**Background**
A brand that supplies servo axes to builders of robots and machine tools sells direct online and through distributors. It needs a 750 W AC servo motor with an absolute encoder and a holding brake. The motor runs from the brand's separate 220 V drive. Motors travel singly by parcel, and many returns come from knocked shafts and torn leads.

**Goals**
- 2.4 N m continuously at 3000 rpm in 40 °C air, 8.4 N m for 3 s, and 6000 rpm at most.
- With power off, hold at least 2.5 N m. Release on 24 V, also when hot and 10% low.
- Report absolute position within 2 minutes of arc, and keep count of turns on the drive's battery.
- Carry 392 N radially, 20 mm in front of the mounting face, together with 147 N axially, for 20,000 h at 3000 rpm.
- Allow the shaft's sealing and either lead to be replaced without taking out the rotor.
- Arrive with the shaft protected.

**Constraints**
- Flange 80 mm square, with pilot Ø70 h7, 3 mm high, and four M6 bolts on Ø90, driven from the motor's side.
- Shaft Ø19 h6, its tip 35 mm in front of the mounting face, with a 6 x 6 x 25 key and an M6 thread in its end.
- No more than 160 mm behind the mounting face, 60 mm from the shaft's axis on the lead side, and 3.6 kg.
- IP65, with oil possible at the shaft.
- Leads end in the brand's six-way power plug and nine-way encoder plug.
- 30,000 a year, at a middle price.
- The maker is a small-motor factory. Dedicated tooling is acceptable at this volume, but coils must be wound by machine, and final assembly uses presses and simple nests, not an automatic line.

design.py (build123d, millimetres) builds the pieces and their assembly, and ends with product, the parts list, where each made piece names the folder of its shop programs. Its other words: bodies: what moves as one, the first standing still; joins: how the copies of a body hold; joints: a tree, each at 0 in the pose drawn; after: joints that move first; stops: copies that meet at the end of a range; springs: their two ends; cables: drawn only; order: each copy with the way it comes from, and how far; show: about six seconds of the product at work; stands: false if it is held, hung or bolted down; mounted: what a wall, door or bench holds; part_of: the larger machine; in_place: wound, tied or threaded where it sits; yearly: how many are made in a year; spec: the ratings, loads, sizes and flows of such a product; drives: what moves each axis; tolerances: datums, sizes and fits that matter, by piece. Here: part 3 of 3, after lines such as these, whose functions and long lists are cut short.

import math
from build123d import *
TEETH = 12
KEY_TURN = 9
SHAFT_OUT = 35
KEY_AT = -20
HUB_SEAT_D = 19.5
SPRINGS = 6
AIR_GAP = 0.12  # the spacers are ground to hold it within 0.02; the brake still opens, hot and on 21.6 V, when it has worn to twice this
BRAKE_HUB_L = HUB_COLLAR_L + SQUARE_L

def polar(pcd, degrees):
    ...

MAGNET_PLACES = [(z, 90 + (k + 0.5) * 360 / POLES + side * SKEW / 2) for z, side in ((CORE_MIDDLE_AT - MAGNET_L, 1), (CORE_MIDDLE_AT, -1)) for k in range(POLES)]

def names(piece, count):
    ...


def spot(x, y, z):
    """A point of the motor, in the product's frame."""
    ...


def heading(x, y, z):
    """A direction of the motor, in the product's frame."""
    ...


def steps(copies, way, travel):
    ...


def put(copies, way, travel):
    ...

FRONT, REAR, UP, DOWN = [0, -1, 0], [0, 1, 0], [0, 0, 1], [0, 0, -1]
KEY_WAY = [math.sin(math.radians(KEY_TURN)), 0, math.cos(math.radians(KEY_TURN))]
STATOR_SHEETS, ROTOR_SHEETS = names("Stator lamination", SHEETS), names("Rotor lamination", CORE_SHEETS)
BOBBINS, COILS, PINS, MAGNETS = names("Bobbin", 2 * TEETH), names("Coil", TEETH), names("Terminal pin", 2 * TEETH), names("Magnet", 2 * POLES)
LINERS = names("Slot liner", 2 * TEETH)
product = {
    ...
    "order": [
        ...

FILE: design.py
        {"group": "stator", "steps": [
            {"put": STATOR_SHEETS[:1]}, *steps(STATOR_SHEETS[1:], REAR, 5), put(LINERS[::2], REAR, 50), put(LINERS[1::2], REAR, 50),
            put(BOBBINS[:TEETH], REAR, 10), put(BOBBINS[TEETH:], FRONT, 10), put(PINS, REAR, 10),
            {"put": COILS, "in_place": "wound"}, put(["@ring board"], REAR, 10)]},
        {"group": "rotor", "steps": [
            {"put": ["Shaft-1"]}, *steps(["Balance ring-1", *ROTOR_SHEETS], REAR, 110),
            put(["Balance ring-2"], REAR, 70), *[put([magnet], heading(*polar(2, KEY_TURN + a), 0), 10) for magnet, (_, a) in zip(MAGNETS, MAGNET_PLACES)],
            {"put": ["Magnet wrap-1"], "in_place": "wound"}, put(["Brake hub-1"], REAR, 55),
            put(["Front bearing inner-1", "Front bearing outer-1"], FRONT, 65)]},  # pressed by its inner ring, with the rear bearing's shoulder on a sleeve as the anvil
        {"group": "brake coil", "steps": [{"put": ["Brake former-1"]}, {"put": ["Brake coil-1"], "in_place": "wound"}]},
        {"group": "brake", "steps": [
            {"put": ["Brake magnet body-1"]}, *steps(["@brake coil", "Brake socket-1"], FRONT, 15), put(names("Brake spring", SPRINGS), FRONT, 15), put(names("Brake spacer", 3), FRONT, 10),
            *steps(["Armature-1", "Friction disc-1", "Brake plate-1"], FRONT, 15), put(names("Plate screw", 3), FRONT, 20)]},
        {"group": "rear end", "steps": [{"put": ["Rear housing-1"]}, put(["Rear O-ring-1"], FRONT, 15), put(["@brake"], FRONT, 30), put(names("Brake screw", 3), REAR, 20)]},
        {"group": "front end", "steps": [{"put": ["Front shield-1"]}, put(["Front O-ring-1"], REAR, 20), put(["Wave washer-1"], REAR, 20)]},
        {"group": "seal cover", "steps": [{"put": ["Seal cover-1"]}, put(["Lip seal-1"], REAR, 10), put(["Cover O-ring-1"], REAR, 10)]},
        {"group": "encoder board", "steps": [
            {"put": ["Encoder board-1"]}, put(["Opto sensor-1"], FRONT, 10), *steps([*names("Turn latch", 2), "Turn counter-1", "Encoder socket-1"], REAR, 10)]},
        {"group": "encoder cover", "steps": [{"put": ["Encoder cover-1"]}, *steps(["Encoder grommet-1", "Encoder lead ring-1", "Cover gasket-1"], FRONT, 10)]},
        {"group": "housing", "steps": [
            {"put": ["Stator housing-1"]},
            put(["@stator"], REAR, 90),  # into the hot housing, on a mandrel that clocks it by the groove in its rim, from a sleeve that holds its chain shut
            {"put": ["Potting-1"], "in_place": "poured"},  # silicone plugs shut the phases' window and the tapped holes
            put(["Dowel-1"], FRONT, 10), put(["Dowel-2"], REAR, 10),
            put(["@rear end"], REAR, 45)]},  # the carrier keeps it on its spigot until the tie screws are in
        # The rotor stands in a collet on the press's bed, with its output end on the anvil, until the rear bearing is fast
        {"put": ["@rotor"]},
        # The housing comes down on guide columns, and the rotor is turned until its square finds the disc, which 24 V at the brake's socket lets float
        put(["@housing"], REAR, 150),
        put(["Rear bearing inner-1", "Rear bearing outer-1"], REAR, 25),  # pressed by its inner ring; the outer one slides into its adhesive
        put(["Bearing retainer-1"], REAR, 10), put(names("Retainer screw", 3), REAR, 10), put(["Circlip-1"], REAR, 15),
        put(["@front end"], FRONT, 60),
        put(names("Tie screw", 4), FRONT, 120),
        put(["@seal cover"], FRONT, 45),
        put(names("Cover screw", 3), FRONT, 15),
        *steps(["Outlet seal-1", "Power lead ring-1", "Earth lug-1", "Lock washer-1", "Earth screw-1", "Phase plug-1", "Brake plug-1", "Power outlet-1"], UP, 15),
        put(names("Outlet screw", 4), UP, 15),
        # The code disc is centred and bonded only when its hub is tight on the taper
        *steps(["Encoder hub-1", "Hub screw-1", "Code disc-1", "Count magnet-1", "Encoder base-1", "@encoder board"], REAR, 20),
        put(names("Encoder screw", 3), REAR, 25),
        put(["Board plug-1"], UP, 25),
        put(["@encoder cover"], REAR, 30),
        put(names("Encoder cover screw", 4), REAR, 35),
        put(["Power plug-1", "Encoder plug-1"], UP, 30),
        put(["Rating label-1"], [1, 0, 0], 10),
        put(["Key-1"], KEY_WAY, 10),
        put(["Shaft cap-1"], FRONT, 40),
    ],
    "show": [
        {"move": {"brake": AIR_GAP}, "seconds": 0.4},
        {"move": {"shaft": 720}, "seconds": 2.2},
        {"move": {"shaft": 630}, "seconds": 0.6},
        {"move": {"shaft": 540}, "seconds": 0.6},
        {"move": {"shaft": 0}, "seconds": 1.8},
        {"move": {"brake": 0}, "seconds": 0.4},
    ],
    "tolerances": {"Brake hub": {"features": [{"at": [HUB_SEAT_D / 2, 0, BRAKE_HUB_L / 2], "size": "H6"}]}},
    "stands": False,
    "mounted": ["Front shield-1"],
    "part_of": "servo axis of a robot or machine tool",
    "spec": {
        "grams": 3300,
        "volts": 220, "watts": 750, "ip": 65,
        "work": [{"drive": "brake", "by": "motor", "out": "brake", "travel": AIR_GAP, "newtons": 0, "rated": 490}],
        "mates": [["Front shield-1", "PCD 90"]],
        "loads": [{"on": "Shaft-1", "newtons": 392, "way": DOWN, "at": spot(0, 0, KEY_AT)}, {"on": "Shaft-1", "newtons": 147, "way": REAR, "at": spot(0, 0, -SHAFT_OUT)}, {"joint": "shaft", "newton_metres": 8.4}],
    },
}
